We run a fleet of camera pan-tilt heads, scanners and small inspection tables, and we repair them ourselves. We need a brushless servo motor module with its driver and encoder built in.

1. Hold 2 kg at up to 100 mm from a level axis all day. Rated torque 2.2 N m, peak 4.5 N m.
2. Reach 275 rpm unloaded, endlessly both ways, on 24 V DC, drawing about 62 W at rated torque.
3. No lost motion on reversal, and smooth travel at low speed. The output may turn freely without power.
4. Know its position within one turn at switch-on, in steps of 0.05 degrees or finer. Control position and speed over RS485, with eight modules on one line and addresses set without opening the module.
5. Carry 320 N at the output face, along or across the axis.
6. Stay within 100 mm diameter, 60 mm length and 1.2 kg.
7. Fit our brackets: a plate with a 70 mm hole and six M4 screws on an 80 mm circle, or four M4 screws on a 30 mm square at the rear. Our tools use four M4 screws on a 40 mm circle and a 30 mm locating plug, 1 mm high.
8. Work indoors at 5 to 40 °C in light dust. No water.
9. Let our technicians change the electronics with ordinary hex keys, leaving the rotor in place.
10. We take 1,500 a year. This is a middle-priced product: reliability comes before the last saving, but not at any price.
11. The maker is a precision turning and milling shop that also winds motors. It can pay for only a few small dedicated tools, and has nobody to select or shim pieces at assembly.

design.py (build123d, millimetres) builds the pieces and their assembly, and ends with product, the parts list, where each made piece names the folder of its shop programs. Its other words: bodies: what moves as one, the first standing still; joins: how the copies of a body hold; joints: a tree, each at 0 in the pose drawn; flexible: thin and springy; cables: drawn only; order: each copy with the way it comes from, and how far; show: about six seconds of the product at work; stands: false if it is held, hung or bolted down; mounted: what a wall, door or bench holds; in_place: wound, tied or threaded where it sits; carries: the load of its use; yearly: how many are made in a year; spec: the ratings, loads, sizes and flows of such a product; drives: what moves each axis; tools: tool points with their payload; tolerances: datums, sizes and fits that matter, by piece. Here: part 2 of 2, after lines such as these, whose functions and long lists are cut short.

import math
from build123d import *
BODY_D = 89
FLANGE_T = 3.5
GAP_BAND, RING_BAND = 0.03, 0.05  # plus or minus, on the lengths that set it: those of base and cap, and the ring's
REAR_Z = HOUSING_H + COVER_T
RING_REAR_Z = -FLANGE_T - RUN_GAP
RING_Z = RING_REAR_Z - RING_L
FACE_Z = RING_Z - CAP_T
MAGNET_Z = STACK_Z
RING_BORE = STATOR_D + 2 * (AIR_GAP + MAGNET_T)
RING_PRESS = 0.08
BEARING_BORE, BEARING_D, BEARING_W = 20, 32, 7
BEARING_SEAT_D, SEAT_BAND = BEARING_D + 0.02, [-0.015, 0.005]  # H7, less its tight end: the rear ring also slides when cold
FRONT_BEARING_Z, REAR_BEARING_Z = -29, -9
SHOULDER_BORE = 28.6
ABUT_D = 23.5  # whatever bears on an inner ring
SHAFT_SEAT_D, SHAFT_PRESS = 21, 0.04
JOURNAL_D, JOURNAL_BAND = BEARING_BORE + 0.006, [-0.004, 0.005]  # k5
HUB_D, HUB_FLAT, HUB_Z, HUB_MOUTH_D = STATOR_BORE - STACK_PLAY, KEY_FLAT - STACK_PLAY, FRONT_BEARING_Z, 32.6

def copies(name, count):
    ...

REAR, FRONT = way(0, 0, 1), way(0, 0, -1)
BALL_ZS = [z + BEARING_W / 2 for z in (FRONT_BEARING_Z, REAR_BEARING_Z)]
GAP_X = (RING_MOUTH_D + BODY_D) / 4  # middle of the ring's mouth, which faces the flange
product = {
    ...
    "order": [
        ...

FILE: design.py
        {"put": ["Thermistor plug-1"], "from": REAR, "travel": 5},
        {"put": ["@lid"], "from": REAR, "travel": 15},
        {"put": copies("Cover screw", 4), "from": REAR, "travel": 15},
    ],
    "show": [
        {"move": {"output": 90}, "seconds": 0.8},
        {"move": {"output": 210}, "seconds": 0.8},
        {"move": {"output": -60}, "seconds": 1.2},
        {"move": {"output": 720}, "seconds": 3.2, "steady": True},
    ],
    "tolerances": {
        "Base": {"datums": [[GAP_X, 0, -FLANGE_T], [HUB_D / 2, 0, BALL_ZS[0]]],
                 "features": [*[{"at": [BEARING_SEAT_D / 2, 0, z], "size": SEAT_BAND} for z in BALL_ZS],
                              {"at": [(SHOULDER_BORE + BEARING_D) / 4, 0, FRONT_BEARING_Z + BEARING_W], "place": GAP_BAND}]},
        "Front cap": {"datums": [[(SHAFT_SEAT_D + ABUT_D) / 4, 0, FRONT_BEARING_Z], [(RING_BORE + RING_PRESS) / 2, 0, RING_Z + 1]],
                      "features": [{"at": [GAP_X, 0, RING_Z], "place": GAP_BAND}]},
        "Rotor ring": {"datums": [[GAP_X, 0, RING_Z], [RING_BORE / 2, 0, MAGNET_Z]], "features": [{"at": [GAP_X, 0, RING_REAR_Z], "place": RING_BAND}]},
        "Shaft": {"features": [{"at": [JOURNAL_D / 2, 0, z], "size": JOURNAL_BAND} for z in BALL_ZS]},
    },
    "stands": False,
    "mounted": ["Base-1"],
    "carries": [{"on": ["Front cap-1"], "newtons": 320}],
    "spec": {
        "size": [REAR_Z - FACE_Z, BODY_D, BODY_D],
        "grams": 1075,
        "volts": 24, "watts": 62,
        "mates": [["Base-1", "PCD 80"], ["Base-1", "holes 30"], ["Front cap-1", "PCD 40"]],
        "loads": [{"joint": "output", "newton_metres": 4.5}],
    },
}
